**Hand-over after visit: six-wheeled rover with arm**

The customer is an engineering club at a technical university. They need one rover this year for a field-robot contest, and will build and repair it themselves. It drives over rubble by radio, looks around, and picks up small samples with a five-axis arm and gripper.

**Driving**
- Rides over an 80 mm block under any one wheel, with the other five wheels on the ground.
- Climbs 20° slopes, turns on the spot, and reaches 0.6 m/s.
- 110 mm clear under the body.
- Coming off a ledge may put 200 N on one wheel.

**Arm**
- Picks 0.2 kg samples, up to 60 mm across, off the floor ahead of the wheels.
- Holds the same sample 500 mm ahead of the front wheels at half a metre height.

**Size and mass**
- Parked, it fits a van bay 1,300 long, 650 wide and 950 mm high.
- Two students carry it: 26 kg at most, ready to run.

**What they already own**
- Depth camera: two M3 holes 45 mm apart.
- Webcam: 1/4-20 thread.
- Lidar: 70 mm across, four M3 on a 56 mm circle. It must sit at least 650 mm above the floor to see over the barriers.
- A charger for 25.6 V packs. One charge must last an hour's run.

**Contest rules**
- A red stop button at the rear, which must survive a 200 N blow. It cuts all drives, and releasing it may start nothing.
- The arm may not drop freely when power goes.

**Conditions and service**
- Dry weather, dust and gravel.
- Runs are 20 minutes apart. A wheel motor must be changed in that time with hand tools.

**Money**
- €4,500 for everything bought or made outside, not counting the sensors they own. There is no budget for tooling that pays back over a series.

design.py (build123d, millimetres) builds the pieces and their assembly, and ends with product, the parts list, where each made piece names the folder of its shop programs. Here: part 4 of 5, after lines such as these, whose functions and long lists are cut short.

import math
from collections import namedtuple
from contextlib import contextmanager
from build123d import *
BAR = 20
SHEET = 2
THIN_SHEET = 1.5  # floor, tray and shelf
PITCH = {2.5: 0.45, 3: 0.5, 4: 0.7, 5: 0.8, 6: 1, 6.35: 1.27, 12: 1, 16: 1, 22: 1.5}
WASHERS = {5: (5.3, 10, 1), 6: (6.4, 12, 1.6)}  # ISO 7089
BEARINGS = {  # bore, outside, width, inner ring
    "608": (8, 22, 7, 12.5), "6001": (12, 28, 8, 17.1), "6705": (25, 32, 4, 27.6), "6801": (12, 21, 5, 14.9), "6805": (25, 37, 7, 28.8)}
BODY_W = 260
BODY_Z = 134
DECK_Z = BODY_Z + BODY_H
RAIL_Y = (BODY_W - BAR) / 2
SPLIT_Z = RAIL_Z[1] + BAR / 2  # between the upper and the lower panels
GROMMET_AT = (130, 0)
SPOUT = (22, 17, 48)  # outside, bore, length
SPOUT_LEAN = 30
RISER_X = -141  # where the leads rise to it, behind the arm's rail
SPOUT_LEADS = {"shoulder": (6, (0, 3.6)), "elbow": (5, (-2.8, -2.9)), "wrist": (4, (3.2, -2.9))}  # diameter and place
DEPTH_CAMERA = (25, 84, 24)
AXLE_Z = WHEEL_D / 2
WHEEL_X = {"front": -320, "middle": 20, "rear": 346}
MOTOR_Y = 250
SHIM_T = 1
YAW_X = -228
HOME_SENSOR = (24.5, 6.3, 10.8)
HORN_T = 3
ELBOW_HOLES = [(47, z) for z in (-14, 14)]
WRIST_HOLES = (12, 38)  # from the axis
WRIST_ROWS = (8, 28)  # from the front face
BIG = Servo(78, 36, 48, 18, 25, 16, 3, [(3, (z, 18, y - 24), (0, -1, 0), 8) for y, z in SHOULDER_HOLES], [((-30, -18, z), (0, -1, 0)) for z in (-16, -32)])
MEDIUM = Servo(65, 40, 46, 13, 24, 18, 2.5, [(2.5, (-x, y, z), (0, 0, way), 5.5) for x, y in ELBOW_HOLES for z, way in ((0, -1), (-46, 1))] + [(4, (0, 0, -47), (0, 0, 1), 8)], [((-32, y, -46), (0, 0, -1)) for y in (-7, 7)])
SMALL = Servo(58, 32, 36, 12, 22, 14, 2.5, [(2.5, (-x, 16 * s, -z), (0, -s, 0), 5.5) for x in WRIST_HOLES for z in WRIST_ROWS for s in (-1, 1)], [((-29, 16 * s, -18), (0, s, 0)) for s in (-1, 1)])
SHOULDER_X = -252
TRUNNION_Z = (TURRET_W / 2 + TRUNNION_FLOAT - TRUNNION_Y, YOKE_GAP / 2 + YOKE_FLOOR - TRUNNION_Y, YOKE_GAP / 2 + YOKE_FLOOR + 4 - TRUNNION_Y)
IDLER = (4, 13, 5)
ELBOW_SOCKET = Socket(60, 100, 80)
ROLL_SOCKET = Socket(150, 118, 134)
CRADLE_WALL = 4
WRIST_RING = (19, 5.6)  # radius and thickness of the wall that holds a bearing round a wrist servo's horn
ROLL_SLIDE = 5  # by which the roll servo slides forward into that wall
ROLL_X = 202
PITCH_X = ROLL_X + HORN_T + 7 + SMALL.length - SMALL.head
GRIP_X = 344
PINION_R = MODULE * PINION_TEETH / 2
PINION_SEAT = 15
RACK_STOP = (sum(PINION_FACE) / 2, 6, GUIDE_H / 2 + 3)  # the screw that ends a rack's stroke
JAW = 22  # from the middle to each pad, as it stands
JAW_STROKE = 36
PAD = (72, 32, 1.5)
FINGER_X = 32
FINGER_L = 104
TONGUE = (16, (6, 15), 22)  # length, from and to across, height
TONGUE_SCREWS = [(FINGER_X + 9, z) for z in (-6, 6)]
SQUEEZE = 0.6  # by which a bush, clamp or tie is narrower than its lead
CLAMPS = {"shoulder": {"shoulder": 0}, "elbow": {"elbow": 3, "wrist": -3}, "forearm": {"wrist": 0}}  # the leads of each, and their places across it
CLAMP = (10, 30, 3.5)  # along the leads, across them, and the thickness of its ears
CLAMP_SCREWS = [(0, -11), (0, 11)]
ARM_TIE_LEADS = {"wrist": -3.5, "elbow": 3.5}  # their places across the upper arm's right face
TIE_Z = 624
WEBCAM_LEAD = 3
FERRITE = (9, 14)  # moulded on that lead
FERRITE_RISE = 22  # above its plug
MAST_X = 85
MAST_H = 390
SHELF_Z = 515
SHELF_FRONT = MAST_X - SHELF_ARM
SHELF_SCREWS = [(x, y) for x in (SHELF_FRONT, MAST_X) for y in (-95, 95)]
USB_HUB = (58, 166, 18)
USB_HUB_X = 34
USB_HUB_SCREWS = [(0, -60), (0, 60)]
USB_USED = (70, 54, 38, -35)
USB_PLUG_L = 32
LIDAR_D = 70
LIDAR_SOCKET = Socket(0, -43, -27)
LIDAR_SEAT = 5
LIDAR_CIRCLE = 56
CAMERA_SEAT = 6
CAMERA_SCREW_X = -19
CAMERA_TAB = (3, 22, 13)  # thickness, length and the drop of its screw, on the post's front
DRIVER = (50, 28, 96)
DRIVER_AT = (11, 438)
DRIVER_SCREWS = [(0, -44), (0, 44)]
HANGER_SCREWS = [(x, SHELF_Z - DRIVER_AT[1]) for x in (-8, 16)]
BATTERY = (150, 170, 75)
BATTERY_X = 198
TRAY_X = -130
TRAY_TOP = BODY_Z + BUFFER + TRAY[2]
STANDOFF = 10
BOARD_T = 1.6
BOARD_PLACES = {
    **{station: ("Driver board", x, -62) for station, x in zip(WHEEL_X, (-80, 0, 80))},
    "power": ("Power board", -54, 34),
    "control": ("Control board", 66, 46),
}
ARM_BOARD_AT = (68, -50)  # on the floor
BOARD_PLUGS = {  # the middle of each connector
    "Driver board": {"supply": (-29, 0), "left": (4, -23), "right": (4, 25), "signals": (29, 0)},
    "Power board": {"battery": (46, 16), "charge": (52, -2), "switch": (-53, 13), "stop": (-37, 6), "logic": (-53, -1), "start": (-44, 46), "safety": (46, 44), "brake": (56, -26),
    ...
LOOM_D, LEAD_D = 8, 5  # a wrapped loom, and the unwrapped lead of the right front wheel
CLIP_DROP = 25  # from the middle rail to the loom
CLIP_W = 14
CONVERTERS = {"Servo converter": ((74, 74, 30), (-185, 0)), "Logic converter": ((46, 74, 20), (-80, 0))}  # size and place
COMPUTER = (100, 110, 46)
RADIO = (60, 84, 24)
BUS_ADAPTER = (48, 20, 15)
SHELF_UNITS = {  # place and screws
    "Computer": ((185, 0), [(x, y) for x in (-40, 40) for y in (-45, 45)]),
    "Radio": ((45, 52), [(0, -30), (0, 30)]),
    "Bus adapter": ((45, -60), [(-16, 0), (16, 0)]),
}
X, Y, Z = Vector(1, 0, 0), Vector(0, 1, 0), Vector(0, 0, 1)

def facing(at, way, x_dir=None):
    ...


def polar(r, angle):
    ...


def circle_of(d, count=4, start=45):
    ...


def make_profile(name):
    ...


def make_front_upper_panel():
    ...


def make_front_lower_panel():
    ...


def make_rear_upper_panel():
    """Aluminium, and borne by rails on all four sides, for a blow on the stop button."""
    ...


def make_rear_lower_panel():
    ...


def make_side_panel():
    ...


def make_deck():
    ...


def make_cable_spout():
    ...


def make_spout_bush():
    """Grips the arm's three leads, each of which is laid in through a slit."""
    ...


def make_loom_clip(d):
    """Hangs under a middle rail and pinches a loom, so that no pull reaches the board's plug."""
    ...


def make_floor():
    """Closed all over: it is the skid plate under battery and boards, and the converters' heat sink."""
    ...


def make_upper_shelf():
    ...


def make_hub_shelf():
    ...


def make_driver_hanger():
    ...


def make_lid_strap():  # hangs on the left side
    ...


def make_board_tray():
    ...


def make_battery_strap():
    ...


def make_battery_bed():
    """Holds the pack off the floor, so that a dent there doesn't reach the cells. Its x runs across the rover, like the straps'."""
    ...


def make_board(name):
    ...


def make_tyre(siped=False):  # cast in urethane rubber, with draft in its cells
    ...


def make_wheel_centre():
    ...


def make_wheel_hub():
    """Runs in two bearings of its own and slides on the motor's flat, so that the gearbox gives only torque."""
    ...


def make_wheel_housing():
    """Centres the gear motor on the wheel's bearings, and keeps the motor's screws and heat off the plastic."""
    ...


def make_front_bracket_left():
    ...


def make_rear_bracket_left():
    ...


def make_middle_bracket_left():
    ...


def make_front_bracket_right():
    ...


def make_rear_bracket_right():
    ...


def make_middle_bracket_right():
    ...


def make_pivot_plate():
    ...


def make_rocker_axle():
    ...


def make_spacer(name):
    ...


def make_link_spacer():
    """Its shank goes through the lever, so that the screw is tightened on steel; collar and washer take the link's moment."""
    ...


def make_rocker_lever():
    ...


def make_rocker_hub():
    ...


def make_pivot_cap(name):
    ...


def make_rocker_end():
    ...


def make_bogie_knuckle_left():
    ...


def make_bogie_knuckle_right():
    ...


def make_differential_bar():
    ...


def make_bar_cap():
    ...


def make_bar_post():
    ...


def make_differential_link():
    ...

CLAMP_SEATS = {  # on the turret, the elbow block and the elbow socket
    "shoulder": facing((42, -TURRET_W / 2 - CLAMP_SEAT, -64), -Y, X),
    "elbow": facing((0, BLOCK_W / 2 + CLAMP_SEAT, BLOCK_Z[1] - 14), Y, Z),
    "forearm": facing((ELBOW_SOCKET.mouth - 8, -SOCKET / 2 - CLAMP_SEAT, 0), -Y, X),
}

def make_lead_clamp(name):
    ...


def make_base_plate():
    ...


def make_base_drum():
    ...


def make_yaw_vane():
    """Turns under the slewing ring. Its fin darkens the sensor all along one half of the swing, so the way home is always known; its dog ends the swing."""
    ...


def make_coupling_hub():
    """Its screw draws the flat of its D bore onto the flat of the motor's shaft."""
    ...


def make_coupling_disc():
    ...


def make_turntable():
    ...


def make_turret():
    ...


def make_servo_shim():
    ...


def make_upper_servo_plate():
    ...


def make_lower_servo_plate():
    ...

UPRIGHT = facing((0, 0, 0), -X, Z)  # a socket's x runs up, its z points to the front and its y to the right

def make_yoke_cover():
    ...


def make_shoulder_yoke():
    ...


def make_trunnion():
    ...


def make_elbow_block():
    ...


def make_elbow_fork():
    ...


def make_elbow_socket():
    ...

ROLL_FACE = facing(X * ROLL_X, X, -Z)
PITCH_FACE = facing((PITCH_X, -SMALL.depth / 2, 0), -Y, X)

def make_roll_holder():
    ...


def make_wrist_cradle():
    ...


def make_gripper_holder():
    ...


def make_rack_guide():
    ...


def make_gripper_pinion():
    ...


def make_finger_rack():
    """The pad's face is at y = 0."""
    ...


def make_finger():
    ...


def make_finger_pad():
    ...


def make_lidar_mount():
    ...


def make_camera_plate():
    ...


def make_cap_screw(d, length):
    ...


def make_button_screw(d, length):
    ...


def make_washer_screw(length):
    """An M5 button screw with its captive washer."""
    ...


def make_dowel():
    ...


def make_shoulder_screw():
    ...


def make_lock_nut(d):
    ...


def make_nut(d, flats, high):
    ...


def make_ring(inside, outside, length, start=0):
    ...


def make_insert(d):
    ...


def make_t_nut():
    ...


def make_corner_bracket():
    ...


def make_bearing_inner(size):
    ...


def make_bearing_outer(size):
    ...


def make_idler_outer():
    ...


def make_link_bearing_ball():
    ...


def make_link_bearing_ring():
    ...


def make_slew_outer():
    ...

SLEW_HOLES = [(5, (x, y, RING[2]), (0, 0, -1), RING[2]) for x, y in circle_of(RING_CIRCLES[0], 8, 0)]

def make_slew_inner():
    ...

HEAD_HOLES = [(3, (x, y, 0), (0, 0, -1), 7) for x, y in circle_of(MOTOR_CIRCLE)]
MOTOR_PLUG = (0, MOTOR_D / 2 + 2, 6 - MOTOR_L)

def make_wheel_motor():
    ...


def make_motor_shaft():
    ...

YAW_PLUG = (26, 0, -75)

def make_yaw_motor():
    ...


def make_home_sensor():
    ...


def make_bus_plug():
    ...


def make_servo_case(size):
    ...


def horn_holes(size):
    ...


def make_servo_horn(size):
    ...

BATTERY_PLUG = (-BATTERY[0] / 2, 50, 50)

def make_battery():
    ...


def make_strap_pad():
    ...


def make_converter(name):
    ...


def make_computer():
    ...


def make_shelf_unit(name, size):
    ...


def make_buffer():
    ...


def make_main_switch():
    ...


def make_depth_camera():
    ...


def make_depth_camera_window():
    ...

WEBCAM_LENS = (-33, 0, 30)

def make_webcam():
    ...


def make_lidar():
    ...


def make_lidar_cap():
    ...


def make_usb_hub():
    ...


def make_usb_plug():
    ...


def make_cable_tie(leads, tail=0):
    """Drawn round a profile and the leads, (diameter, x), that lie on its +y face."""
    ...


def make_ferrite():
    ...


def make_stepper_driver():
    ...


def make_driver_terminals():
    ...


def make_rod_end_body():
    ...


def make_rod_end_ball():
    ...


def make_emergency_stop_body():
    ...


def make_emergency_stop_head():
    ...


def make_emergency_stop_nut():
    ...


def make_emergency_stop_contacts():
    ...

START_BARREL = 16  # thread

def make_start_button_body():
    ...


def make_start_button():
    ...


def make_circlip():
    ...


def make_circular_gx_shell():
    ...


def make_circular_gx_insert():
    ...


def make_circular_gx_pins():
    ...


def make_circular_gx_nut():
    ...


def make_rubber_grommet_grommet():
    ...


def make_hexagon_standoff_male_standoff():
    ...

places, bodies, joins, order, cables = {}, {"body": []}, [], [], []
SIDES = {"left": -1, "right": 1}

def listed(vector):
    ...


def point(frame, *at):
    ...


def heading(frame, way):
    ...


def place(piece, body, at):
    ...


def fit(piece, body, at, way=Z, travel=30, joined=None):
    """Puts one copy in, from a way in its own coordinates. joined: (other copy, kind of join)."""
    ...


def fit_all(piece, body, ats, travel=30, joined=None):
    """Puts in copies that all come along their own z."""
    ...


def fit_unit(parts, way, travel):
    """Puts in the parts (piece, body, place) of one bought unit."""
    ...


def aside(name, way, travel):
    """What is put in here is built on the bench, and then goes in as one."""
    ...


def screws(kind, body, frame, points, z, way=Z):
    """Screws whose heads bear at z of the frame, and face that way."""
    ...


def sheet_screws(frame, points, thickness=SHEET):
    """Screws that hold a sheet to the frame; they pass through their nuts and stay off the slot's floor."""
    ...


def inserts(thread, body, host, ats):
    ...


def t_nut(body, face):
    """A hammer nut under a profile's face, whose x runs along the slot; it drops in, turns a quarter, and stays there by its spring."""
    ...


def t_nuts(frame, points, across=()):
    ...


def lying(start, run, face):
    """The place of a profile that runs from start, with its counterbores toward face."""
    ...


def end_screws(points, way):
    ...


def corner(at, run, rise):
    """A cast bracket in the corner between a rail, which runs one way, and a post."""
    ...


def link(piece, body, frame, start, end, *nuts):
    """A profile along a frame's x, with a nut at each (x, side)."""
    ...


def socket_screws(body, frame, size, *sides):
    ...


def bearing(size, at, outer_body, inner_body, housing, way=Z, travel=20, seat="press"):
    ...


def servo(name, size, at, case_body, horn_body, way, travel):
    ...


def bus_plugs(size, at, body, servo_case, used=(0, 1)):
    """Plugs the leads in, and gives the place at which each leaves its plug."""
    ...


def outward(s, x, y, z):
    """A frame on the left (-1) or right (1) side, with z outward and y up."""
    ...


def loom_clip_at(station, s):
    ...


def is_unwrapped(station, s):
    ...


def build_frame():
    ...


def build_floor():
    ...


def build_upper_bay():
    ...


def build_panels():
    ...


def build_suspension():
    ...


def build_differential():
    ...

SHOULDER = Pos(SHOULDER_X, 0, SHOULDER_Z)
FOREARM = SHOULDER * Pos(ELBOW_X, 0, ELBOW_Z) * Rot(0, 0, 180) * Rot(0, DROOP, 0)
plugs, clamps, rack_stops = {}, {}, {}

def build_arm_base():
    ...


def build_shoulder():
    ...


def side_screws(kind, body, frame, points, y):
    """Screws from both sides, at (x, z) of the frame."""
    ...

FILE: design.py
def build_forearm():
    ahead, up, left = (heading(FOREARM, way) for way in (X, Z, Y))
    fit("Elbow socket", "forearm", FOREARM, X, 20)
    side_screws("Cap screw M2.5x8", "forearm", FOREARM, ELBOW_HOLES, MEDIUM.depth / 2 + CRADLE_WALL)
    with aside("forearm", ahead, 50):
        link("Forearm", "forearm", FOREARM, ELBOW_SOCKET.floor, ROLL_SOCKET.floor, (ELBOW_SOCKET.screw, Y), (ROLL_SOCKET.screw, Y))
    socket_screws("forearm", FOREARM, ELBOW_SOCKET, Y)
    holder = fit("Roll holder", "forearm", FOREARM, X, 40)
    socket_screws("forearm", FOREARM, ROLL_SOCKET, Y)
    rows, wall = [(-row, WRIST_HOLES[0]) for row in WRIST_ROWS], SMALL.width / 2 + CRADLE_WALL

    at, seat = FOREARM * ROLL_FACE, Pos(0, 0, WRIST_RING[1] - BEARINGS["6705"][2])
    servo_case, horn = place("Wrist servo case", "forearm", at), place("Wrist servo horn", "wrist", at)
    order.append({"put": [servo_case, horn], "path": [listed(ahead * -ROLL_SLIDE), listed(up * 65)]})
    side_screws("Cap screw M2.5x8", "forearm", FOREARM * Pos(ROLL_X, 0), rows, wall)
    plugs["roll"] = bus_plugs(SMALL, at, "forearm", servo_case)
    ring = bearing("6705", at * seat, "forearm", "wrist", holder, seat="glue")
    cradle = fit("Wrist cradle", "wrist", FOREARM, X, 15, (ring, "glue"))
    screws("Cap screw M2.5x8", "wrist", at, circle_of(SMALL.circle), HORN_T + CRADLE_WALL)

    at = FOREARM * PITCH_FACE
    servo_case, _ = servo("Wrist servo", SMALL, at, "wrist", "hand", left, 50)
    for s in (-1, 1):
        screws("Cap screw M2.5x8", "wrist", FOREARM, [(PITCH_X - WRIST_HOLES[1], row - SMALL.depth / 2) for row in WRIST_ROWS], s * wall, Z * s)
    plugs["pitch"] = bus_plugs(SMALL, at, "wrist", servo_case)
    ring = bearing("6705", at * seat, "wrist", "hand", cradle, seat="glue")
    fit("Gripper holder", "hand", FOREARM, -Y, 50, (ring, "glue"))
    screws("Cap screw M2.5x8", "hand", at, circle_of(SMALL.circle), HORN_T + CRADLE_WALL)

    face = FOREARM * Pos(GRIP_X, 0)
    at, racks = face * facing((0, 0, 0), X, -Z), {side: face * Rot(90 + 90 * s, 0, 0) * Pos(0, JAW) for side, s in SIDES.items()}
    servo_case, _ = servo("Wrist servo", SMALL, at, "hand", "pinion", up, 65)
    plugs["gripper"] = bus_plugs(SMALL, at, "hand", servo_case)
    with aside("rack guide", ahead, 45):
        guide = fit("Rack guide", "hand", face)
        for side, frame in racks.items():
            rack = fit("Finger rack", f"{side} finger", frame, Y, 90)
            inserts(3, f"{side} finger", rack, [frame * facing((x, TONGUE[1][1], z), Y) for x, z in TONGUE_SCREWS])
            seat = frame * Pos(0, -JAW) * Pos(RACK_STOP)
            inserts(3, "hand", guide, [seat])
            rack_stops[side] = [rack, fit("Button screw M3x8", "hand", seat, travel=14)]
    side_screws("Cap screw M2.5x12", "hand", face, rows, wall + CRADLE_WALL)
    fit("Gripper pinion", "pinion", at, travel=55)
    screws("Cap screw M2.5x16", "pinion", at, circle_of(SMALL.circle), PINION_SEAT)
    for side, frame in racks.items():
        body = f"{side} finger"
        with aside(body, ahead, 25):
            finger = fit("Finger", body, frame * Pos(FINGER_X, 0))
            fit("Finger pad", body, frame * facing((FINGER_X + FINGER_L - 2 - PAD[0] / 2, PAD[2], 0), -Y, X), travel=10, joined=(finger, "glue"))
        fit_all("Button screw M3x10", body, [frame * facing((x, TONGUE[1][1] + 6, z), Y) for x, z in TONGUE_SCREWS], 18)


def clamp_arm_leads():
    for name, body, host, frame in (("shoulder", "turret", "Turret-1", SHOULDER), ("elbow", "upper arm", "Elbow block-1", SHOULDER), ("forearm", "forearm", "Elbow socket-1", FOREARM)):
        at = frame * CLAMP_SEATS[name]
        clamps[name] = body, at
        inserts(3, body, host, [at * Pos(screw) for screw in CLAMP_SCREWS])
        fit(f"{name.capitalize()} lead clamp", body, at, travel=15)
        screws("Button screw M3x8", body, at, CLAMP_SCREWS, CLAMP[2])


def build_sensor_frame():
    top, shelf = DECK_Z + MAST_H, Pos(0, 0, SHELF_Z + BAR / 2)
    for s in SIDES.values():
        fit("Sensor post", "body", lying((MAST_X, s * RAIL_Y, DECK_Z), Z, Y * s))
        for e in (-1, 1):
            corner((MAST_X + e * BAR / 2, s * RAIL_Y, DECK_Z), X * e, Z)
        fit("Shelf arm", "body", lying((SHELF_FRONT - BAR / 2, s * RAIL_Y, SHELF_Z), X, Y * s), -Z)
        corner((MAST_X - BAR / 2, s * RAIL_Y, SHELF_Z - BAR / 2), -X, -Z)
    for x in (SHELF_FRONT, MAST_X):
        fit("Cross rail", "body", lying((x, BAR / 2 - RAIL_Y, SHELF_Z), Y, Z), -Y)
    for s in SIDES.values():
        end_screws([(x, s * RAIL_Y, SHELF_Z) for x in (SHELF_FRONT, MAST_X)], Y * s)
    t_nuts(shelf, SHELF_SCREWS, SHELF_SCREWS)
    with aside("hub shelf", Z, 30):
        fit("Hub shelf", "body", shelf)
        hub = fit("USB hub", "body", shelf * Pos(USB_HUB_X, 0, SHEET))
        screws("Button screw M3x6", "body", shelf * Pos(USB_HUB_X, 0), USB_HUB_SCREWS, 0, -Z)
    sheet_screws(shelf, SHELF_SCREWS)
    fit_all("USB plug", "body", [shelf * Pos(USB_HUB_X, y, SHEET + USB_HUB[2]) for y in USB_USED], 15, (hub, "press"))  # held by the sockets' springs

    hanger, inside = outward(1, DRIVER_AT[0], BODY_W / 2, DRIVER_AT[1]), outward(-1, DRIVER_AT[0], -BODY_W / 2, DRIVER_AT[1])
    t_nuts(hanger, HANGER_SCREWS)
    with aside("stepper driver", Y, 50):
        fit("Driver hanger", "body", hanger)
        fit_unit([("Stepper driver", "body", inside), ("Stepper driver terminals", "body", inside)], -Y, 20)
        screws("Button screw M3x6", "body", hanger, DRIVER_SCREWS, SHEET)
    sheet_screws(hanger, HANGER_SCREWS)

    far, near = Pos(MAST_X, RAIL_Y, top), Pos(MAST_X, -RAIL_Y, top)
    for side in (Z, -Y):
        t_nut("body", far * UPRIGHT * facing(X * LIDAR_SOCKET.screw + side * (BAR / 2), side, X))
    with aside("lidar", Z, 55):
        fit("Lidar mount", "body", far)
        fit_unit([(piece, "body", far * Pos(0, 0, LIDAR_SEAT)) for piece in ("Lidar", "Lidar cap")], Z, 20)
        screws("Button screw M3x10", "body", far, circle_of(LIDAR_CIRCLE, 4, 0), 0, -Z)
    socket_screws("body", far * UPRIGHT, LIDAR_SOCKET, Z, -Y)
    tab = near * facing((-BAR / 2, 0, -CAMERA_TAB[2]), -X, Z)
    t_nut("body", tab)
    fit("Camera plate", "body", near)
    screws("Button screw M5x12", "body", near, [(0, 0)], CAMERA_SEAT / 2)
    fit("Webcam", "body", near * Pos(0, 0, CAMERA_SEAT))
    fit("Tripod screw", "body", near * facing(X * CAMERA_SCREW_X, -Z), travel=20)
    screws("Button screw M5x8", "body", tab, [(0, 0)], CAMERA_TAB[0])
    fit("Ferrite sleeve", "body", places["USB plug"][-1] * Pos(0, 0, USB_PLUG_L + FERRITE_RISE))
    for piece, body, host, at in (("Post tie", "body", "Sensor post-1", Pos(MAST_X, -RAIL_Y, TIE_Z) * Rot(0, 0, -90)), ("Cable tie", "upper arm", "Upper arm-1", Pos(SHOULDER_X, 0, TIE_Z))):
        name = place(piece, body, at)
        order.append({"put": [name], "in_place": "tied"})
        joins.append([name, host, "tie"])


# ================================================================ Cables
RED, YELLOW, DARK, GREY = "#a01830 plastic", "#b8901c plastic", "black rubber", "#8a8a92 plastic"
PLUG_Z = TRAY_TOP + STANDOFF + BOARD_T + 9  # where leads leave the upright connectors


def cable(d, finish, *runs):
    cables.append({"d": d, "finish": finish, "through": [[body, listed(at), listed(way.normalized())] for run in runs for body, at, way in run]})


def dressed(d, *corners, body="body"):
    """A run that is straight between its corners and bends round them at four diameters."""
    corners = [Vector(c) for c in corners]
    ways = [(b - a).normalized() for a, b in zip(corners, corners[1:])]
    run = [(corners[0], ways[0])]
    for at, before, after in zip(corners[1:], ways, ways[1:]):
        back = 4 * d * math.tan(math.radians(before.get_angle(after)) / 2)
        run += [(at - before * back, before), (at + after * back, after)]
    run.append((corners[-1], ways[-1]))
    return [(body, *b) for a, b in zip([None] + run, run) if a is None or (b[0] - a[0]).length > 1]


def laid(d, finish, *corners):
    cable(d, finish, dressed(d, *corners))


def hanging(first, *points, last=None):
    """A free run through points; a body's name among them says what the points after it go with."""
    run, body = [], "body"
    for item in points:
        if isinstance(item, str):
            body = item
        else:
            run.append((body, Vector(item)))
    chords = [b - a for (_, a), (_, b) in zip(run, run[1:])]
    ways = [a.normalized() * b.length + b.normalized() * a.length for a, b in zip(chords, chords[1:])]
    return [(*at, Vector(way)) for at, way in zip(run, [first or chords[0], *ways, last or chords[-1]])]


def board_plug(board, plug, z=PLUG_Z):
    name, x, y = BOARD_PLACES[board]
    u, v = BOARD_PLUGS[name][plug]
    return Vector(TRAY_X + x + u, y + v, z)


def arm_plug(plug, z=BODY_Z + STANDOFF + BOARD_T + 9):
    return Vector(*ARM_BOARD_AT, z) + Vector(BOARD_PLUGS["Arm board"][plug])


def rising(board, plug, z):
    return board_plug(board, plug), board_plug(board, plug, z)


def computer_socket(k, straight=25):
    """A corner in front of one of its five sockets, and the socket."""
    at = Vector(SHELF_UNITS["Computer"][0][0] - COMPUTER[0] / 2 + 5, 20 * (k - 2), SPLIT_Z + THIN_SHEET + 14)
    return at - X * straight, at


def lay_body_cables():
    battery, side = point(places["Battery"][0], BATTERY_PLUG) - X * 8, RAIL_Y - BAR / 2 - 4
    servo, logic = (Vector(x, size[1] / 2, BODY_Z + 8) for size, (x, _) in CONVERTERS.values())
    for s, finish in ((1, RED), (-1, DARK)):  # single cores, out and back
        start, z, pin = battery + Y * 3.6 * s, 244 + 3 * s, X * -3.6 * s
        laid(5, finish, start, start - X * 75, (start.X - 75, start.Y, z), board_plug("power", "battery", z) + pin, board_plug("power", "battery", PLUG_Z + 7) + pin)
        start, above = (at - X * 2 * s for at in rising("power", "servos", 232))
        laid(3, finish, start, above, (start.X, side, above.Z), (start.X, side, servo.Z), (start.X, servo.Y, servo.Z))
        start, lane, end = Vector(servo.X - 3 * s, -servo.Y, servo.Z), -58 - 3 * s, arm_plug("supply", BODY_Z + STANDOFF + 6) + Vector(-5, -2.5 * s)
        laid(4, finish, start, (start.X, lane, start.Z), (-55, lane, start.Z), (-20, end.Y, start.Z + 2), (14, end.Y, start.Z + 2), end - X * 6, end)
    for station, z in zip(WHEEL_X, (238, 238, 248)):
        laid(6, RED, *rising("power", station, 237), *rising(station, "supply", 237)[::-1])
        laid(4, GREY, *rising("control", station, z), *rising(station, "signals", z)[::-1])
    laid(3, GREY, *rising("power", "safety", 228), *rising("control", "safety", 228)[::-1])
    laid(3, GREY, *rising("power", "brake", 230), (40, -4, 230), (40, -4, 186), arm_plug("brake", 186), arm_plug("brake"))
    sensor = places["Home sensor"][0]
    cable(2.5, GREY, hanging(heading(sensor, -Y), point(sensor, -4, -HOME_SENSOR[1] / 2, 2.5), (YAW_X + 24, 17, 362), (YAW_X + 33, 8, 355), (YAW_X + 35, 6, 335), (-185, 18, 300), (-140, 34, 272),
                             board_plug("control", "home", 240), board_plug("control", "home"), last=-Z))

    adapter, x = point(places["Bus adapter"][0], 0, 0, BUS_ADAPTER[2] / 2), board_plug("power", "logic").X
    laid(3, GREY, adapter + Y * BUS_ADAPTER[1] / 2, adapter + Y * 26, (adapter.X, adapter.Y + 26, 196), arm_plug("data", 196), arm_plug("data"))
    laid(4, RED, *rising("power", "logic", 229), (x - 9, side, 229), (x - 9, side, 176), (logic.X - 12, 80, 176), (logic.X - 12, 80, logic.Z), logic - X * 12)
    laid(4, RED, logic, (logic.X, side, logic.Z), (logic.X, side, 205), (logic.X, 88, 235), (logic.X, 76, 268), (-20, 52, 268), point(places["Radio"][0], -RADIO[0] / 2, 0, RADIO[2] / 2))
    laid(4, RED, logic + X * 12, (logic.X + 12, side, logic.Z), (logic.X + 12, side, 205), (logic.X + 12, 88, 235), (logic.X + 12, 88, 292), (85, 40, 292), *computer_socket(4))

    radio, usb = point(places["Radio"][0], RADIO[0] / 2, -25, RADIO[2] / 2), board_plug("control", "usb", PLUG_Z - 5)
    laid(4, GREY, radio, radio + X * 20, *computer_socket(3))
    laid(3, DARK, adapter + X * BUS_ADAPTER[0] / 2, adapter + X * 45, *computer_socket(0))
    laid(3, DARK, usb, usb + X * 36, (usb.X + 36, usb.Y - 12, 236), (-8, 10, 236), (-8, -20, 270), *computer_socket(1))

    for s, finish in ((1, RED), (-1, DARK)):  # out and back
        ends = (("Main switch", (9 * s, 0, -33)), ("Start button body", (4 * s, 0, -33)), ("Stop button contacts", (5 * s, 17, -39)), ("Charge socket pins", (3.8 * s, 0, -12)))
        switch, start, stop, charge = (point(places[name][0], at) for name, at in ends)
        to_board = lambda plug, z, way: [at + way * 2 * s for at in rising("power", plug, z)[::-1]]
        laid(3, finish, switch, switch - X * 14, (236, -85 + 2 * s, 320), (-110, -70 + 2 * s, 320), (-180, 50 + 3 * s, 320), *to_board("switch", 320, Y))
        laid(3, finish, start, start - X * 12, (240, start.Y, 326), (-110, start.Y, 326), *to_board("start", 326, X))
        laid(3, finish, stop, stop + Z * 13, (stop.X - 12 + 3 * s, 45, stop.Z + 13), (228, 72 + 2 * s, 314), (-170, 72 + 2 * s, 314), *to_board("stop", 314, X))
        laid(3, finish, charge, charge - X * 22, (225, 86 + 2 * s, 302), (-60, 86 + 2 * s, 302), *to_board("charge", 302, X * -1))
    jumper = [point(places["Stop button contacts"][0], x, y, -39) for x, y in ((5, -17), (7.5, -30), (0, -38), (-7.5, -30), (-5, -17))]
    cable(2, RED, hanging(-Z, *jumper, last=Z))  # puts the stop button's two contacts in series


def lay_looms():
    for station, x in WHEEL_X.items():
        for side, s in SIDES.items():
            carrier = f"{side} rocker" if station == "rear" else f"{side} bogie"
            plug, motor = board_plug(station, side), point(outward(s, x, MOTOR_Y, AXLE_Z), MOTOR_PLUG)
            black, clip = is_unwrapped(station, s), loom_clip_at(station, s) - Z * CLIP_DROP
            free = {
                "front": [(-217, 143, 208), (-240, 152, 204), (-320, 156, 194), (-375, 162, 216), (-420, 166, 247), carrier, (-440, 184, 226), (-410, 191, 204), (-352, 183, 212), (x, 183, 184), (x, 165, 135)] if black
                else [(-207, 148, 216), (-202, 160, 238), (-199, 162, 272), (-215, 162, 301), (-255, 165, 318), (-312, 172, 300), (-332, 180, 250), carrier, (x - 3, 184, 190), (x, 166, 138)],
                "middle": [(-121, 148, 209), (-100, 157, 208), (-60, 152, 206), (0, 146, 212), carrier, (40, 146, 165), (26, 146, 120)],
                "rear": [(-43, 149, 215), (-15, 168, 236), (30, 188, 259), carrier, (108, 200, 272), (206, 200, 252), (300, 182, 222), (338, 153, 196), (x + 1, 146, 145)],
            }[station]
            start = (plug.X, plug.Y - 9, PLUG_Z - 5) if s < 0 else (plug.X, 45, 244)
            over = [] if s < 0 else dressed(LOOM_D, plug, (plug.X, plug.Y, 244), start)[:-1]
            cable(LEAD_D if black else LOOM_D, DARK if black else YELLOW, over, hanging(Y * s, start, clip - Y * s * CLIP_W / 2, last=Y * s),
                  hanging(Y * s, clip + Y * s * CLIP_W / 2, *[p if isinstance(p, str) else (p[0], s * p[1], p[2]) for p in free], motor, last=-Z))


def through_grommet(k):
    """Places above and below the deck's grommet for the leads that pass it side by side."""
    x, y = polar(5, 72 * k)
    return [Vector(GROMMET_AT[0] + x, GROMMET_AT[1] + y, z) for z in (DECK_Z + 20, DECK_Z - 10)]


def lay_mast_cables():
    terminals = places["Stepper driver terminals"][0]
    yaw = point(places["Yaw motor"][0], YAW_PLUG)
    ends = [
        (RED, 1, [(-20, 25, 314), *rising("power", "stepper", 314)[::-1]]),
        (GREY, 2, [(20, 30, 304), *rising("control", "stepper", 304)[::-1]]),
        ("#2858b0 plastic", 3, [(20, -8, 314), (-130, 0, 314), yaw + X * 35, yaw]),
    ]
    for n, (finish, k, inside) in enumerate(ends):
        at, (above, below) = point(terminals, 9.5, 18 - 20 * n, DRIVER[1] + 7), through_grommet(k)
        laid(4, finish, at, at - Y * 22, (45 - 6 * n, 55 - 10 * n, 384), (above.X, above.Y, 384), (below.X, below.Y, inside[0][2]), *inside)

    hub = places["USB hub"][0]
    depth, lidar, monitor, webcam = (point(at, 0, 0, USB_PLUG_L) for at in places["USB plug"])
    above, below = through_grommet(0)
    cable(4, DARK, hanging(-Y, point(hub, 0, -USB_HUB[1] / 2, USB_HUB[2] / 2), (38, -120, 538), (70, -142, 540), (125, -140, 566), (172, -140, 605), (125, -140, 630), (66, -138, 655),
                           (56, -108, 630), (80, -90, 565), (112, -60, 520), (80, -15, 455), (122, -3, 405), above, last=-Z),
          hanging(-Z, below, (115, 0, 315), (98, 0, 290), computer_socket(2, 21)[0], computer_socket(2)[1], last=X))
    cable(WEBCAM_LEAD, DARK, looped(dressed(WEBCAM_LEAD, webcam, webcam + Z * (FERRITE_RISE + FERRITE[1])),
                                    ([(42, -43, 640), (66, -64, 651), (100, -95, 640), (119, -108, 600), (130, -112, 564), (124, -117, 546), (107, -120, 547), (99, -120, 568)], tied("Post tie", "body", WEBCAM_LEAD, 0, Z)),
                                    ([(102, -122, 675), (130, -121, 730), (118, -120, 772)], [("body", point(places["Webcam"][0], WEBCAM_LENS) + X * 24, -X)])))
    cable(3, DARK, hanging(Z, lidar, (36, 62, 606), (56, 92, 622), (92, 100, 600), (106, 118, 612), (98, 136, 650), (99, 143, 700), (110, 161, 736), (111, 163, 755),
                           point(places["Lidar"][0], *polar(LIDAR_D / 2, 60), 20), last=polar(-1, 60)))
    cable(4, DARK, hanging(Z, depth, (24, 70, 612), (-9, 70, 635), (-54, 74, 604), (-80, 90, 540), (-115, 125, 430), (-160, 143, 340), (-225, 146, 285), (-290, 150, 272), (-353, 152, 259), (-392, 146, 228),
                           (-379, 115, 172), (-350, 84, 150), point(places["Depth camera"][0], -DEPTH_CAMERA[1] / 2, 0, DEPTH_CAMERA[0] / 2), last=-Y))
    cable(3, RED, hanging(Z, monitor, (48, 38, 594), (85, 30, 570), (104, 0, 520), (102, -90, 470), (103, -116, 410), (135, -120, 367), (210, -116, 364), (290, -118, 365), (309, -114, 357), (315, -106, 325),
                          (312, -85, 235), (318, -64, 205), (303, -60, 188), (BATTERY_X + BATTERY[0] / 2, -60, 188), last=-X))


def clamped(name, lead):
    """The straight run of a lead under a clamp."""
    body, at = clamps[name]
    return [(body, point(at, s * CLAMP[0] / 2, CLAMPS[name][lead], (SPOUT_LEADS[lead][0] - SQUEEZE) / 2), heading(at, X)) for s in (-1, 1)]


def tied(piece, body, d, x, way):
    at = places[piece][0]
    return [(body, point(at, x, (BAR + d - SQUEEZE) / 2), heading(at, way))]


def looped(run, *stages):
    """Leads a run on from grip to grip. A stage is the points of a free loop, and the grip that ends it."""
    for points, grip in stages:
        (body, start, way), (*end, last) = run[-1], grip[0]
        run = run + hanging(way, body, start, *points, *end, last=last)[1:-1] + grip
    return run


def lay_arm_cables():
    out = lambda name, k: heading(plugs[name][k], Z)
    plug = lambda name, k: plugs[name][k].position
    arm = lambda *points: [p if isinstance(p, str) else point(FOREARM, p) for p in points]
    spout, lean = places["Cable spout"][0] * Rot(0, SPOUT_LEAN, 0), heading(Rot(0, SPOUT_LEAN, 0), Z)
    plugged = lambda name, body: [(body, plug(name, 0), -out(name, 0))]
    tie = lambda lead: tied("Cable tie", "upper arm", SPOUT_LEADS[lead][0], ARM_TIE_LEADS[lead], Z - X)

    # Each lead arches from the spout into a loop beside the turret. Two go on behind the yoke, under the tie, through the elbow block, and in a service loop round the right of the elbow.
    routes = {
        "shoulder": [(["turret", (-240, -69, 497), (-252, -66, 455), (-235, -47, 428)], clamped("shoulder", "shoulder")),
                     ([(-187, -39, 431), (-181, -23, 449), (-202, -8, 461)], plugged("shoulder", "turret"))],
        "elbow": [(["turret", (-232, -79, 493), (-209, -76, 450), (-200, -82, 417), (-224, -93, 400), (-258, -96, 438), (-270, -84, 484),
                    "upper arm", (-250, -77, 520), (-222, -70, 544), (-209, -47, 577), (-204, -21, 602), (-215, 8, 608)], tie("elbow")),
                  ([(-277, 16, 645), (-285, 10, 655), (-284, -1, 674), (-270, -2, 698), (-258, 10, 706), (-252, 24, 713)], clamped("elbow", "elbow")),
                  (arm("forearm", (3, -68, 2), (13, -70, 2), (26, -65, 3), (33, -50, 5)), plugged("elbow", "forearm"))],
        "wrist": [(["turret", (-234, -74, 495), (-209, -71, 451), (-200, -76, 417), (-224, -87, 401), (-258, -89, 438), (-269, -78, 485),
                    "upper arm", (-250, -71, 519), (-224, -64, 545), (-214, -45, 578), (-207, -24, 596), (-220, 27, 606)], tie("wrist")),
                  ([(-271, 12, 636), (-280, 7, 650), (-280, 1, 672), (-271, 4, 695), (-262, 14, 707), (-256, 27, 718)], clamped("elbow", "wrist")),
                  (arm("forearm", (6, -70, -3), (29, -76, -6), (60, -35, -3)), clamped("forearm", "wrist")),
                  (arm((121, -28, 3), (148, -41, 13), (172, -40, 24)), plugged("roll", "forearm"))],
    }
    for lead, finish in (("shoulder", "#3c3c8c plastic"), ("elbow", RED), ("wrist", "#c85a8c plastic")):
        d, (x, y) = SPOUT_LEADS[lead]
        foot, start = point(spout, x, y, 0), arm_plug(lead)
        arch = [(-78 + x, -94 + y, 452), (-90 + x, -92 + y, 505), (-130, -90 + y, 542 + x), (-166, -88 + y, 551 + x), (-208, -85 + y, 530 + x)]
        (loop, grip), *stages = routes[lead]
        inside = dressed(d, start, arm_plug(lead, 180), (-25, foot.Y, 264 + x), (RISER_X + x, foot.Y, 264 + x), foot - lean * ((foot.X - RISER_X - x) / lean.X), foot + lean * SPOUT[2])
        cable(d, finish, looped(inside, (arch + loop, grip), *stages))
    cable(3, "white plastic", hanging(Y, "upper arm", point(places["Trunnion"][1], 0, 0, TRUNNION_Z[2]), (-253, 64, 489), (-263, 77, 503), (-290, 79, 512), (-329, 82, 469), "body", (-363, 90, 410), (-346, 88, 373), (-297, 70, 364)))
    cable(4, "#c85a8c plastic", hanging(out("roll", 1), "forearm", plug("roll", 1), *arm((170, 38, 26), (148, 36, 8), (160, 30, -28), (190, 25, -62), "wrist", (218, 12, -62)), plug("pitch", 0), last=-out("pitch", 0)))
    cable(4, "#e0c8d4 plastic", hanging(out("pitch", 1), "wrist", plug("pitch", 1), *arm((243, 6, 38), (272, 22, 34), "hand", (292, 38, 52), (316, 52, 52), (326, 42, 31)), plug("gripper", 1), last=-out("gripper", 1)))
    cable(2, "#d87828 plastic", hanging(out("pitch", 1), "wrist", plug("pitch", 1), *arm((245, -10, 36), (280, -28, 30), "hand", (326, -34, 20), (356, -18, 28), (380, -10, 38), (383, -10, 57), (371, -10, 68), (359, -12, 55),
                                                                                   (346, -26, 38), (332, -32, 31)), plug("gripper", 0), last=-out("gripper", 0)))


def lay_cables():
    lay_body_cables()
    lay_looms()
    lay_mast_cables()
    lay_arm_cables()


# ================================================================ The product's entries
def copies(piece, shape):
    return [at * shape for at in places[piece]]


def threads_of(holes, studs=()):
    return [{"male": male, "d": d, "pitch": PITCH[d], "from": listed(at), "to": listed(Vector(at) + Vector(way) * depth)} for male, found in ((False, holes), (True, studs)) for d, at, way, depth in found]


def made(folder, material, finish, **more):
    return {"folder": folder, "material": material, "finish": finish, **more}


def profile(folder):
    return made(folder, "aluminium 6063-T6", "aluminium")


def bought(name, material=None, finish=None, grams=None, holes=(), studs=(), **more):
    return {key: value for key, value in dict(bought=name, material=material, finish=finish, grams=grams, threads=threads_of(holes, studs), **more).items() if value}


def washer_screw(length, grams):
    return bought(f"button head screw M5x{length} with captive washer", "stainless steel 304", "stainless steel", grams, studs=[(5, Z * -WASHERS[5][2], -Z, length - WASHERS[5][2])])


def hinge(name, on, moves, at, axis, limits=None, **more):
    return {"name": name, "type": "hinge", "on": on, "moves": moves, "at": listed(at), "axis": listed(axis), **({"range": list(limits)} if limits else {}), **more}


def drive(joint, by, rated, peak, speed):
    return {"joint": joint, "by": by, "rated": rated, "peak": peak, "speed": speed, "brake": False}


BLACK, WHITE, BLUE, OLIVE, MILKY = "#2b2b31 plastic", "#ecebe8 plastic", "#1746a8 plastic", "#8c8e1c plastic", "#cfcdd8 plastic"
WHEEL_MOTOR = "dc motor 24 V 2 A with 36 mm planetary gearbox 71:1, 100 rpm, 2.4 N m, encoder with side plug"
YAW_MOTOR = "NEMA 17 stepper motor 24 V 1.7 A with encoder and 36 mm planetary gearbox 27:1, 3 N m, 6 N m peak"
STEPPER_DRIVER = "closed-loop stepper driver 24 V 4 A, with a 24 V enable input"
SLEWING_RING = "aluminium slewing ring 55 x 120 x 15, balls on steel wire races, tilting moment 60 N m"
SHOULDER_SERVO = "bus servo 78 x 36 x 48, 12 V, 350:1, 7 N m rated, 16 N m stall at 7 A, 12-bit encoder"
ELBOW_SERVO = "bus servo 65 x 40 x 46, 12 V, 300:1, 3.7 N m rated, 11.2 N m stall at 5.2 A, 12-bit encoder"
WRIST_SERVO = "bus servo 58 x 32 x 36, 12 V, 193:1, 0.9 N m rated, 2.5 N m stall at 1.4 A, 12-bit encoder"
STOP_BUTTON = "emergency stop button 22 mm, 40 mm head, twist release, 2 NC"
START_SWITCH = "metal push button 16 mm, momentary, flush, 3 A"
WRIST_BEARING = "thin-section ball bearing 6705, 25 x 32 x 4"
CHARGE_SOCKET = "GX aviation connector, 16 mm panel socket, 2 pins, 125 V, 7 A"
ROD_END = "rod end M6, male, right-hand, bore 6, 6 kN"
MM_A_DEGREE = math.radians(PINION_R)

if __name__ == "__main__":
    build_frame()
    build_floor()
    build_upper_bay()
    build_arm_base()
    build_panels()
    stops = build_suspension()
    build_differential()
    build_shoulder()
    build_forearm()
    clamp_arm_leads()
    build_sensor_frame()
    lay_cables()

    assembly = Compound(children=[
        *copies("Corner post", make_profile("corner_post")),  # Corner post
        *copies("Cross rail", make_profile("cross_rail")),  # Cross rail
        *copies("Deck rail", make_profile("deck_rail")),  # Deck rail
        *copies("Stay rail", make_profile("stay_rail")),  # Stay rail
        *copies("Side rail", make_profile("side_rail")),  # Side rail
        *copies("Top rail", make_profile("top_rail")),  # Top rail
        *copies("Sensor post", make_profile("sensor_post")),  # Sensor post
        *copies("Shelf arm", make_profile("shelf_arm")),  # Shelf arm
        *copies("Rocker front link", make_profile("rocker_front_link")),  # Rocker front link
        *copies("Rocker rear link", make_profile("rocker_rear_link")),  # Rocker rear link
        *copies("Bogie front link", make_profile("bogie_front_link")),  # Bogie front link
        *copies("Bogie rear link", make_profile("bogie_rear_link")),  # Bogie rear link
        *copies("Upper arm", make_profile("upper_arm")),  # Upper arm
        *copies("Forearm", make_profile("forearm")),  # Forearm
        *copies("Front upper panel", make_front_upper_panel()),  # Front upper panel
        *copies("Front lower panel", make_front_lower_panel()),  # Front lower panel
        *copies("Rear lower panel", make_rear_lower_panel()),  # Rear lower panel
        *copies("Side panel", make_side_panel()),  # Side panel
        *copies("Deck", make_deck()),  # Deck
        *copies("Hub shelf", make_hub_shelf()),  # Hub shelf
        *copies("Rear upper panel", make_rear_upper_panel()),  # Rear upper panel
        *copies("Floor", make_floor()),  # Floor
        *copies("Upper shelf", make_upper_shelf()),  # Upper shelf
        *copies("Board tray", make_board_tray()),  # Board tray
        *copies("Battery strap", make_battery_strap()),  # Battery strap
        *copies("Base plate", make_base_plate()),  # Base plate
        *copies("Upper servo plate", make_upper_servo_plate()),  # Upper servo plate
        *copies("Lower servo plate", make_lower_servo_plate()),  # Lower servo plate
        *copies("Servo shim", make_servo_shim()),  # Servo shim
        *copies("Elbow fork", make_elbow_fork()),  # Elbow fork
        *copies("Driver hanger", make_driver_hanger()),  # Driver hanger
        *copies("Spout bush", make_spout_bush()),  # Spout bush
        *copies("Lid strap", make_lid_strap()),  # Lid strap
        *copies("Finger pad", make_finger_pad()),  # Finger pad
        *copies("Tyre", make_tyre()),  # Tyre
        *copies("Front tyre", make_tyre(siped=True)),  # Front tyre
        *copies("Battery bed", make_battery_bed()),  # Battery bed
        *copies("Wheel centre", make_wheel_centre()),  # Wheel centre
        *copies("Front bracket left", make_front_bracket_left()),  # Front bracket left
        *copies("Front bracket right", make_front_bracket_right()),  # Front bracket right
        *copies("Middle bracket left", make_middle_bracket_left()),  # Middle bracket left
        *copies("Middle bracket right", make_middle_bracket_right()),  # Middle bracket right
        *copies("Rear bracket left", make_rear_bracket_left()),  # Rear bracket left
        *copies("Rear bracket right", make_rear_bracket_right()),  # Rear bracket right
        *copies("Pivot plate", make_pivot_plate()),  # Pivot plate
        *copies("Rocker end", make_rocker_end()),  # Rocker end
        *copies("Bogie knuckle left", make_bogie_knuckle_left()),  # Bogie knuckle left
        *copies("Bogie knuckle right", make_bogie_knuckle_right()),  # Bogie knuckle right
        *copies("Differential link", make_differential_link()),  # Differential link
        *copies("Base drum", make_base_drum()),  # Base drum

        *copies("Yaw vane", make_yaw_vane()),  # Yaw vane
        *copies("Turret", make_turret()),  # Turret
        *copies("Shoulder yoke", make_shoulder_yoke()),  # Shoulder yoke
        *copies("Yoke cover", make_yoke_cover()),  # Yoke cover
        *copies("Elbow block", make_elbow_block()),  # Elbow block
        *copies("Lidar mount", make_lidar_mount()),  # Lidar mount
        *copies("Rocker lever", make_rocker_lever()),  # Rocker lever
        *copies("Rocker hub", make_rocker_hub()),  # Rocker hub
        *copies("Rocker cap", make_pivot_cap("rocker")),  # Rocker cap
        *copies("Bogie cap", make_pivot_cap("bogie")),  # Bogie cap
        *copies("Bar cap", make_bar_cap()),  # Bar cap
        *copies("Camera plate", make_camera_plate()),  # Camera plate
        *copies("Gripper pinion", make_gripper_pinion()),  # Gripper pinion
        *copies("Elbow socket", make_elbow_socket()),  # Elbow socket
        *copies("Roll holder", make_roll_holder()),  # Roll holder
        *copies("Wrist cradle", make_wrist_cradle()),  # Wrist cradle
        *copies("Gripper holder", make_gripper_holder()),  # Gripper holder
        *copies("Rack guide", make_rack_guide()),  # Rack guide
        *copies("Finger rack", make_finger_rack()),  # Finger rack
        *copies("Finger", make_finger()),  # Finger
        *copies("Loom clip", make_loom_clip(LOOM_D)),  # Loom clip
        *copies("Lead clip", make_loom_clip(LEAD_D)),  # Lead clip
        *copies("Shoulder lead clamp", make_lead_clamp("shoulder")),  # Shoulder lead clamp
        *copies("Elbow lead clamp", make_lead_clamp("elbow")),  # Elbow lead clamp
        *copies("Forearm lead clamp", make_lead_clamp("forearm")),  # Forearm lead clamp
        *copies("Cable spout", make_cable_spout()),  # Cable spout
        *copies("Differential bar", make_differential_bar()),  # Differential bar
        *copies("Rocker axle", make_rocker_axle()),  # Rocker axle
        *copies("Wheel hub", make_wheel_hub()),  # Wheel hub
        *copies("Wheel housing", make_wheel_housing()),  # Wheel housing
        *copies("Turntable", make_turntable()),  # Turntable
        *copies("Coupling hub", make_coupling_hub()),  # Coupling hub
        *copies("Coupling disc", make_coupling_disc()),  # Coupling disc
        *copies("Bar post", make_bar_post()),  # Bar post
        *copies("Trunnion", make_trunnion()),  # Trunnion
        *copies("Axle spacer", make_spacer("axle_spacer")),  # Axle spacer
        *copies("Bogie spacer", make_spacer("bogie_spacer")),  # Bogie spacer
        *copies("Wheel spacer", make_spacer("wheel_spacer")),  # Wheel spacer
        *copies("Link spacer", make_link_spacer()),  # Link spacer
        *copies("Driver board", make_board("Driver board")),  # Driver board
        *copies("Power board", make_board("Power board")),  # Power board
        *copies("Control board", make_board("Control board")),  # Control board
        *copies("Arm board", make_board("Arm board")),  # Arm board
        *copies("Wheel motor", make_wheel_motor()),  # Wheel motor
        *copies("Wheel motor shaft", make_motor_shaft()),  # Wheel motor shaft
        *copies("Yaw motor", make_yaw_motor()),  # Yaw motor
        *copies("Yaw motor shaft", make_motor_shaft()),  # Yaw motor shaft
        *copies("Home sensor", make_home_sensor()),  # Home sensor
        *copies("Slewing ring outer", make_slew_outer()),  # Slewing ring outer
        *copies("Slewing ring inner", make_slew_inner()),  # Slewing ring inner
        *copies("Shoulder servo case", make_servo_case(BIG)),  # Shoulder servo case
        *copies("Shoulder servo horn", make_servo_horn(BIG)),  # Shoulder servo horn
        *copies("Elbow servo case", make_servo_case(MEDIUM)),  # Elbow servo case
        *copies("Elbow servo horn", make_servo_horn(MEDIUM)),  # Elbow servo horn
        *copies("Wrist servo case", make_servo_case(SMALL)),  # Wrist servo case
        *copies("Wrist servo horn", make_servo_horn(SMALL)),  # Wrist servo horn
        *copies("Bus plug", make_bus_plug()),  # Bus plug
        *copies("Bearing 608 outer", make_bearing_outer("608")),  # Bearing 608 outer
        *copies("Bearing 608 inner", make_bearing_inner("608")),  # Bearing 608 inner
        *copies("Bearing 6001 outer", make_bearing_outer("6001")),  # Bearing 6001 outer
        *copies("Bearing 6001 inner", make_bearing_inner("6001")),  # Bearing 6001 inner
        *copies("Bearing 6705 outer", make_bearing_outer("6705")),  # Bearing 6705 outer
        *copies("Bearing 6705 inner", make_bearing_inner("6705")),  # Bearing 6705 inner
        *copies("Bearing 6801 outer", make_bearing_outer("6801")),  # Bearing 6801 outer
        *copies("Bearing 6801 inner", make_bearing_inner("6801")),  # Bearing 6801 inner
        *copies("Bearing 6805 outer", make_bearing_outer("6805")),  # Bearing 6805 outer
        *copies("Bearing 6805 inner", make_bearing_inner("6805")),  # Bearing 6805 inner
        *copies("Idler bearing outer", make_idler_outer()),  # Idler bearing outer
        *copies("Idler bearing inner", make_ring(IDLER[0], 6.9, IDLER[2])),  # Idler bearing inner
        *copies("Link bearing ring", make_link_bearing_ring()),  # Link bearing ring
        *copies("Link bearing ball", make_link_bearing_ball()),  # Link bearing ball
        *copies("Rod end", make_rod_end_body()),  # Rod end
        *copies("Rod end ball", make_rod_end_ball()),  # Rod end ball
        *copies("Bogie pin", make_shoulder_screw()),  # Bogie pin
        *copies("Battery", make_battery()),  # Battery
        *copies("Strap pad", make_strap_pad()),  # Strap pad
        *copies("Servo converter", make_converter("Servo converter")),  # Servo converter
        *copies("Logic converter", make_converter("Logic converter")),  # Logic converter
        *copies("Computer", make_computer()),  # Computer
        *copies("Radio", make_shelf_unit("Radio", RADIO)),  # Radio
        *copies("Bus adapter", make_shelf_unit("Bus adapter", BUS_ADAPTER)),  # Bus adapter
        *copies("Stepper driver", make_stepper_driver()),  # Stepper driver
        *copies("Stepper driver terminals", make_driver_terminals()),  # Stepper driver terminals
        *copies("Depth camera", make_depth_camera()),  # Depth camera
        *copies("Depth camera window", make_depth_camera_window()),  # Depth camera window
        *copies("Webcam", make_webcam()),  # Webcam
        *copies("Lidar", make_lidar()),  # Lidar
        *copies("Lidar cap", make_lidar_cap()),  # Lidar cap
        *copies("USB hub", make_usb_hub()),  # USB hub
        *copies("USB plug", make_usb_plug()),  # USB plug
        *copies("Stop button body", make_emergency_stop_body()),  # Stop button body
        *copies("Stop button head", make_emergency_stop_head()),  # Stop button head
        *copies("Stop button nut", make_emergency_stop_nut()),  # Stop button nut
        *copies("Stop button contacts", make_emergency_stop_contacts()),  # Stop button contacts
        *copies("Start button body", make_start_button_body()),  # Start button body
        *copies("Start button", make_start_button()),  # Start button
        *copies("Start button nut", make_nut(START_BARREL, 18, 3)),  # Start button nut
        *copies("Main switch", make_main_switch()),  # Main switch
        *copies("Switch nut", make_nut(12, 15, 2.5)),  # Switch nut
        *copies("Charge socket shell", make_circular_gx_shell()),  # Charge socket shell
        *copies("Charge socket insert", make_circular_gx_insert()),  # Charge socket insert
        *copies("Charge socket pins", make_circular_gx_pins()),  # Charge socket pins
        *copies("Charge socket nut", make_circular_gx_nut()),  # Charge socket nut
        *copies("Grommet", make_rubber_grommet_grommet()),  # Grommet
        *copies("Post tie", make_cable_tie([(WEBCAM_LEAD, 0)], tail=35)),  # Post tie
        *copies("Cable tie", make_cable_tie([(SPOUT_LEADS[lead][0], x) for lead, x in ARM_TIE_LEADS.items()])),  # Cable tie
        *copies("Ferrite sleeve", make_ferrite()),  # Ferrite sleeve
        *copies("Rubber mount", make_buffer()),  # Rubber mount
        *copies("Standoff", make_hexagon_standoff_male_standoff()),  # Standoff
        *copies("Corner bracket", make_corner_bracket()),  # Corner bracket
        *copies("T-nut", make_t_nut()),  # T-nut
        *copies("Tripod screw", make_cap_screw(6.35, 12)),  # Tripod screw
        *copies("Circlip", make_circlip()),  # Circlip
        *copies("Dowel", make_dowel()),  # Dowel
        *copies("Axle shim", make_ring(12.1, 18, SHIM_T)),  # Axle shim
        *copies("Bogie shim", make_ring(8.1, 14, SHIM_T)),  # Bogie shim
        *copies("Large washer M6", make_ring(6.4, 18, WASHERS[6][2])),  # Large washer M6
        *copies("Washer M6", make_ring(*WASHERS[6])),  # Washer M6
        *copies("Lock nut M3", make_lock_nut(3)),  # Lock nut M3
        *copies("Lock nut M4", make_lock_nut(4)),  # Lock nut M4
        *copies("Lock nut M6", make_lock_nut(6)),  # Lock nut M6
        *copies("Thin nut M6", make_nut(6, 10, 3)),  # Thin nut M6
        *copies("Insert M3", make_insert(3)),  # Insert M3
        *copies("Insert M4", make_insert(4)),  # Insert M4
        *copies("Insert M6", make_insert(6)),  # Insert M6
        *copies("Button screw M3x6", make_button_screw(3, 6)),  # Button screw M3x6
        *copies("Button screw M3x8", make_button_screw(3, 8)),  # Button screw M3x8
        *copies("Button screw M3x10", make_button_screw(3, 10)),  # Button screw M3x10
        *copies("Button screw M3x20", make_button_screw(3, 20)),  # Button screw M3x20
        *copies("Button screw M4x6", make_button_screw(4, 6)),  # Button screw M4x6
        *copies("Button screw M4x8", make_button_screw(4, 8)),  # Button screw M4x8
        *copies("Button screw M4x16", make_button_screw(4, 16)),  # Button screw M4x16
        *copies("Button screw M5x8", make_button_screw(5, 8)),  # Button screw M5x8
        *copies("Button screw M5x12", make_button_screw(5, 12)),  # Button screw M5x12
        *copies("Button screw M5x25", make_button_screw(5, 25)),  # Button screw M5x25
        *copies("Button screw M6x12", make_button_screw(6, 12)),  # Button screw M6x12
        *copies("Button screw M6x30", make_button_screw(6, 30)),  # Button screw M6x30
        *copies("Washer screw M5x8", make_washer_screw(8)),  # Washer screw M5x8
        *copies("Washer screw M5x12", make_washer_screw(12)),  # Washer screw M5x12
        *copies("Cap screw M2.5x6", make_cap_screw(2.5, 6)),  # Cap screw M2.5x6
        *copies("Cap screw M2.5x8", make_cap_screw(2.5, 8)),  # Cap screw M2.5x8
        *copies("Cap screw M2.5x12", make_cap_screw(2.5, 12)),  # Cap screw M2.5x12
        *copies("Cap screw M2.5x16", make_cap_screw(2.5, 16)),  # Cap screw M2.5x16
        *copies("Cap screw M3x8", make_cap_screw(3, 8)),  # Cap screw M3x8
        *copies("Cap screw M3x12", make_cap_screw(3, 12)),  # Cap screw M3x12
        *copies("Cap screw M3x25", make_cap_screw(3, 25)),  # Cap screw M3x25
        *copies("Cap screw M4x10", make_cap_screw(4, 10)),  # Cap screw M4x10
        *copies("Cap screw M4x12", make_cap_screw(4, 12)),  # Cap screw M4x12
        *copies("Cap screw M4x20", make_cap_screw(4, 20)),  # Cap screw M4x20
        *copies("Cap screw M5x25", make_cap_screw(5, 25)),  # Cap screw M5x25
        *copies("Cap screw M5x40", make_cap_screw(5, 40)),  # Cap screw M5x40
    ])

    ahead, left = heading(FOREARM, X), heading(FOREARM, Y)
    closed, opened = -JAW, JAW_STROKE - JAW
    product = {
        "name": "Six-wheel rocker-bogie rover with arm",
        "yearly": 1,
        "pieces": {
            "Corner post": profile("corner_post"),
            "Cross rail": profile("cross_rail"),
            "Deck rail": profile("deck_rail"),
            "Stay rail": profile("stay_rail"),
            "Side rail": profile("side_rail"),
            "Top rail": profile("top_rail"),
            "Sensor post": profile("sensor_post"),
            "Shelf arm": profile("shelf_arm"),
            "Rocker front link": profile("rocker_front_link"),
            "Rocker rear link": profile("rocker_rear_link"),
            "Bogie front link": profile("bogie_front_link"),
            "Bogie rear link": profile("bogie_rear_link"),
            "Upper arm": profile("upper_arm"),
            "Forearm": profile("forearm"),
            "Front upper panel": made("front_upper_panel", "acrylic", MILKY),
            "Front lower panel": made("front_lower_panel", "acrylic", MILKY),
            "Rear lower panel": made("rear_lower_panel", "acrylic", MILKY),
            "Side panel": made("side_panel", "acrylic", MILKY),
            "Deck": made("deck", "acrylic", MILKY),
            "Hub shelf": made("hub_shelf", "acrylic", MILKY),
            "Rear upper panel": made("rear_upper_panel", "aluminium 5052-H32", "aluminium"),
            "Floor": made("floor", "aluminium 5052-H32", "aluminium"),
            "Upper shelf": made("upper_shelf", "aluminium 5052-H32", "aluminium"),
            "Board tray": made("board_tray", "aluminium 5052-H32", "aluminium"),
            "Battery strap": made("battery_strap", "aluminium 5052-H32", "aluminium"),
            "Base plate": made("base_plate", "aluminium 5052-H32", "black anodised aluminium"),
            "Upper servo plate": made("upper_servo_plate", "aluminium 5052-H32", "aluminium"),
            "Lower servo plate": made("lower_servo_plate", "aluminium 5052-H32", "aluminium"),
            "Servo shim": made("servo_shim", "stainless steel 304", "stainless steel"),
            "Elbow fork": made("elbow_fork", "aluminium 5052-H32", "aluminium"),
            "Driver hanger": made("driver_hanger", "aluminium 5052-H32", "black anodised aluminium"),
            "Spout bush": made("spout_bush", "rubber EPDM", "black rubber"),
            "Lid strap": made("lid_strap", "rubber EPDM", "black rubber"),
            "Finger pad": made("finger_pad", "rubber NBR", "#8c8e1c rubber"),
            "Tyre": made("tyre", "rubber", "#26262b rubber"),
            "Front tyre": made("front_tyre", "rubber", "#26262b rubber"),
            "Battery bed": made("battery_bed", "PETG", BLACK),
            "Wheel centre": made("wheel_centre", "PETG", BLACK),
            "Front bracket left": made("front_bracket_left", "PETG", BLACK),
            "Front bracket right": made("front_bracket_right", "PETG", BLACK),
            "Middle bracket left": made("middle_bracket_left", "PETG", BLACK),
            "Middle bracket right": made("middle_bracket_right", "PETG", BLACK),
            "Rear bracket left": made("rear_bracket_left", "PETG", BLACK),
            "Rear bracket right": made("rear_bracket_right", "PETG", BLACK),
            "Pivot plate": made("pivot_plate", "PETG", BLACK),
            "Rocker end": made("rocker_end", "PETG", BLACK),
            "Bogie knuckle left": made("bogie_knuckle_left", "PETG", BLACK),
            "Bogie knuckle right": made("bogie_knuckle_right", "PETG", BLACK),
            "Differential link": made("differential_link", "PETG", BLACK),
            "Base drum": made("base_drum", "PETG", BLACK),
            "Yaw vane": made("yaw_vane", "PETG", BLACK),
            "Turret": made("turret", "PETG", BLACK),
            "Shoulder yoke": made("shoulder_yoke", "PETG", BLACK),
            "Yoke cover": made("yoke_cover", "PETG", BLACK),
            "Elbow block": made("elbow_block", "PETG", BLACK),
            "Lidar mount": made("lidar_mount", "PETG", BLACK),
            "Rocker lever": made("rocker_lever", "PETG", WHITE),
            "Rocker hub": made("rocker_hub", "PETG", WHITE),
            "Rocker cap": made("rocker_cap", "PETG", WHITE),
            "Bogie cap": made("bogie_cap", "PETG", BLACK),
            "Bar cap": made("bar_cap", "PETG", WHITE),
            "Camera plate": made("camera_plate", "PETG", WHITE),
            "Gripper pinion": made("gripper_pinion", "PA12", WHITE),
            "Elbow socket": made("elbow_socket", "PETG", BLUE),
            "Roll holder": made("roll_holder", "PETG", BLUE),
            "Wrist cradle": made("wrist_cradle", "PETG", BLUE),
            "Gripper holder": made("gripper_holder", "PETG", BLUE),
            "Rack guide": made("rack_guide", "PETG", BLUE),
            "Finger rack": made("finger_rack", "PA12", "#c9c4a6 plastic"),
            "Finger": made("finger", "PETG", OLIVE),
            "Loom clip": made("loom_clip", "PETG", BLACK),
            "Lead clip": made("lead_clip", "PETG", BLACK),
            "Shoulder lead clamp": made("shoulder_lead_clamp", "PETG", BLACK),
            "Elbow lead clamp": made("elbow_lead_clamp", "PETG", BLACK),
            "Forearm lead clamp": made("forearm_lead_clamp", "PETG", BLUE),
            "Cable spout": made("cable_spout", "PETG", "#d8d0b8 plastic"),
            "Differential bar": made("differential_bar", "acetal (POM)", WHITE),
            "Rocker axle": made("rocker_axle", "hardened shaft steel", "ground steel"),
            "Wheel hub": made("wheel_hub", "free-cutting steel 11SMnPb30", "zinc steel"),
            "Wheel housing": made("wheel_housing", "aluminium 6061-T6", "aluminium"),
            "Turntable": made("turntable", "aluminium 6061-T6", "aluminium"),
            "Coupling hub": made("coupling_hub", "aluminium 7075-T6", "aluminium"),
            "Coupling disc": made("coupling_disc", "acetal (POM)", WHITE),
            "Bar post": made("bar_post", "aluminium 6061-T6", "aluminium"),
            "Trunnion": made("trunnion", "aluminium 6061-T6", "black anodised aluminium"),
            "Axle spacer": made("axle_spacer", "aluminium 6061-T6", "aluminium"),
            "Bogie spacer": made("bogie_spacer", "aluminium 6061-T6", "aluminium"),
            "Wheel spacer": made("wheel_spacer", "aluminium 6061-T6", "aluminium"),
            "Link spacer": made("link_spacer", "free-cutting steel 11SMnPb30", "zinc steel"),
            "Driver board": made("driver_board", "FR4", "green"),
            "Power board": made("power_board", "FR4", "green"),
            "Control board": made("control_board", "FR4", "green"),
            "Arm board": made("arm_board", "FR4", "green"),
            "Wheel motor": bought(WHEEL_MOTOR, "steel and zinc", "blackened steel", 409, HEAD_HOLES),
            "Wheel motor shaft": bought(WHEEL_MOTOR, "steel C45", "steel", 11),
            "Yaw motor": bought(YAW_MOTOR, "steel and zinc", "blackened steel", 590, HEAD_HOLES),
            "Yaw motor shaft": bought(YAW_MOTOR, "steel C45", "steel", 11),
            "Home sensor": bought("slotted optical switch with lead, slot 3.1, infrared diode 20 mA and phototransistor", "PC", "black plastic", 2),
            "Slewing ring outer": bought(SLEWING_RING, "aluminium", "aluminium", 255),
            "Slewing ring inner": bought(SLEWING_RING, "aluminium", "aluminium", 160, SLEW_HOLES),
            "Shoulder servo case": bought(SHOULDER_SERVO, "aluminium and PA6-GF30", "#222226 plastic", 305, BIG.holes),
            "Shoulder servo horn": bought(SHOULDER_SERVO, "aluminium", "aluminium", 15, horn_holes(BIG)),
            "Elbow servo case": bought(ELBOW_SERVO, "aluminium and PA6-GF30", "#222226 plastic", 145, MEDIUM.holes),
            "Elbow servo horn": bought(ELBOW_SERVO, "aluminium", "aluminium", 8, horn_holes(MEDIUM)),
            "Wrist servo case": bought(WRIST_SERVO, "aluminium and PA6-GF30", "#222226 plastic", 74, SMALL.holes),
            "Wrist servo horn": bought(WRIST_SERVO, "aluminium", "aluminium", 6, horn_holes(SMALL)),
            "Bus plug": bought("keyed servo bus plug, 3 poles, 8.5 A", "PA6", "white plastic", 1),
            "Bearing 608 outer": bought("BEARING 608"),
            "Bearing 608 inner": bought("BEARING 608"),
            "Bearing 6001 outer": bought("BEARING 6001"),
            "Bearing 6001 inner": bought("BEARING 6001"),
            "Bearing 6705 outer": bought(WRIST_BEARING, "bearing steel", "steel", 4.2),
            "Bearing 6705 inner": bought(WRIST_BEARING, "bearing steel", "steel", 2.9),
            "Bearing 6801 outer": bought("BEARING 6801"),
            "Bearing 6801 inner": bought("BEARING 6801"),
            "Bearing 6805 outer": bought("BEARING 6805"),
            "Bearing 6805 inner": bought("BEARING 6805"),
            "Idler bearing outer": bought("flanged ball bearing F624, 4 x 13 x 5", "bearing steel", "steel", 2.5),
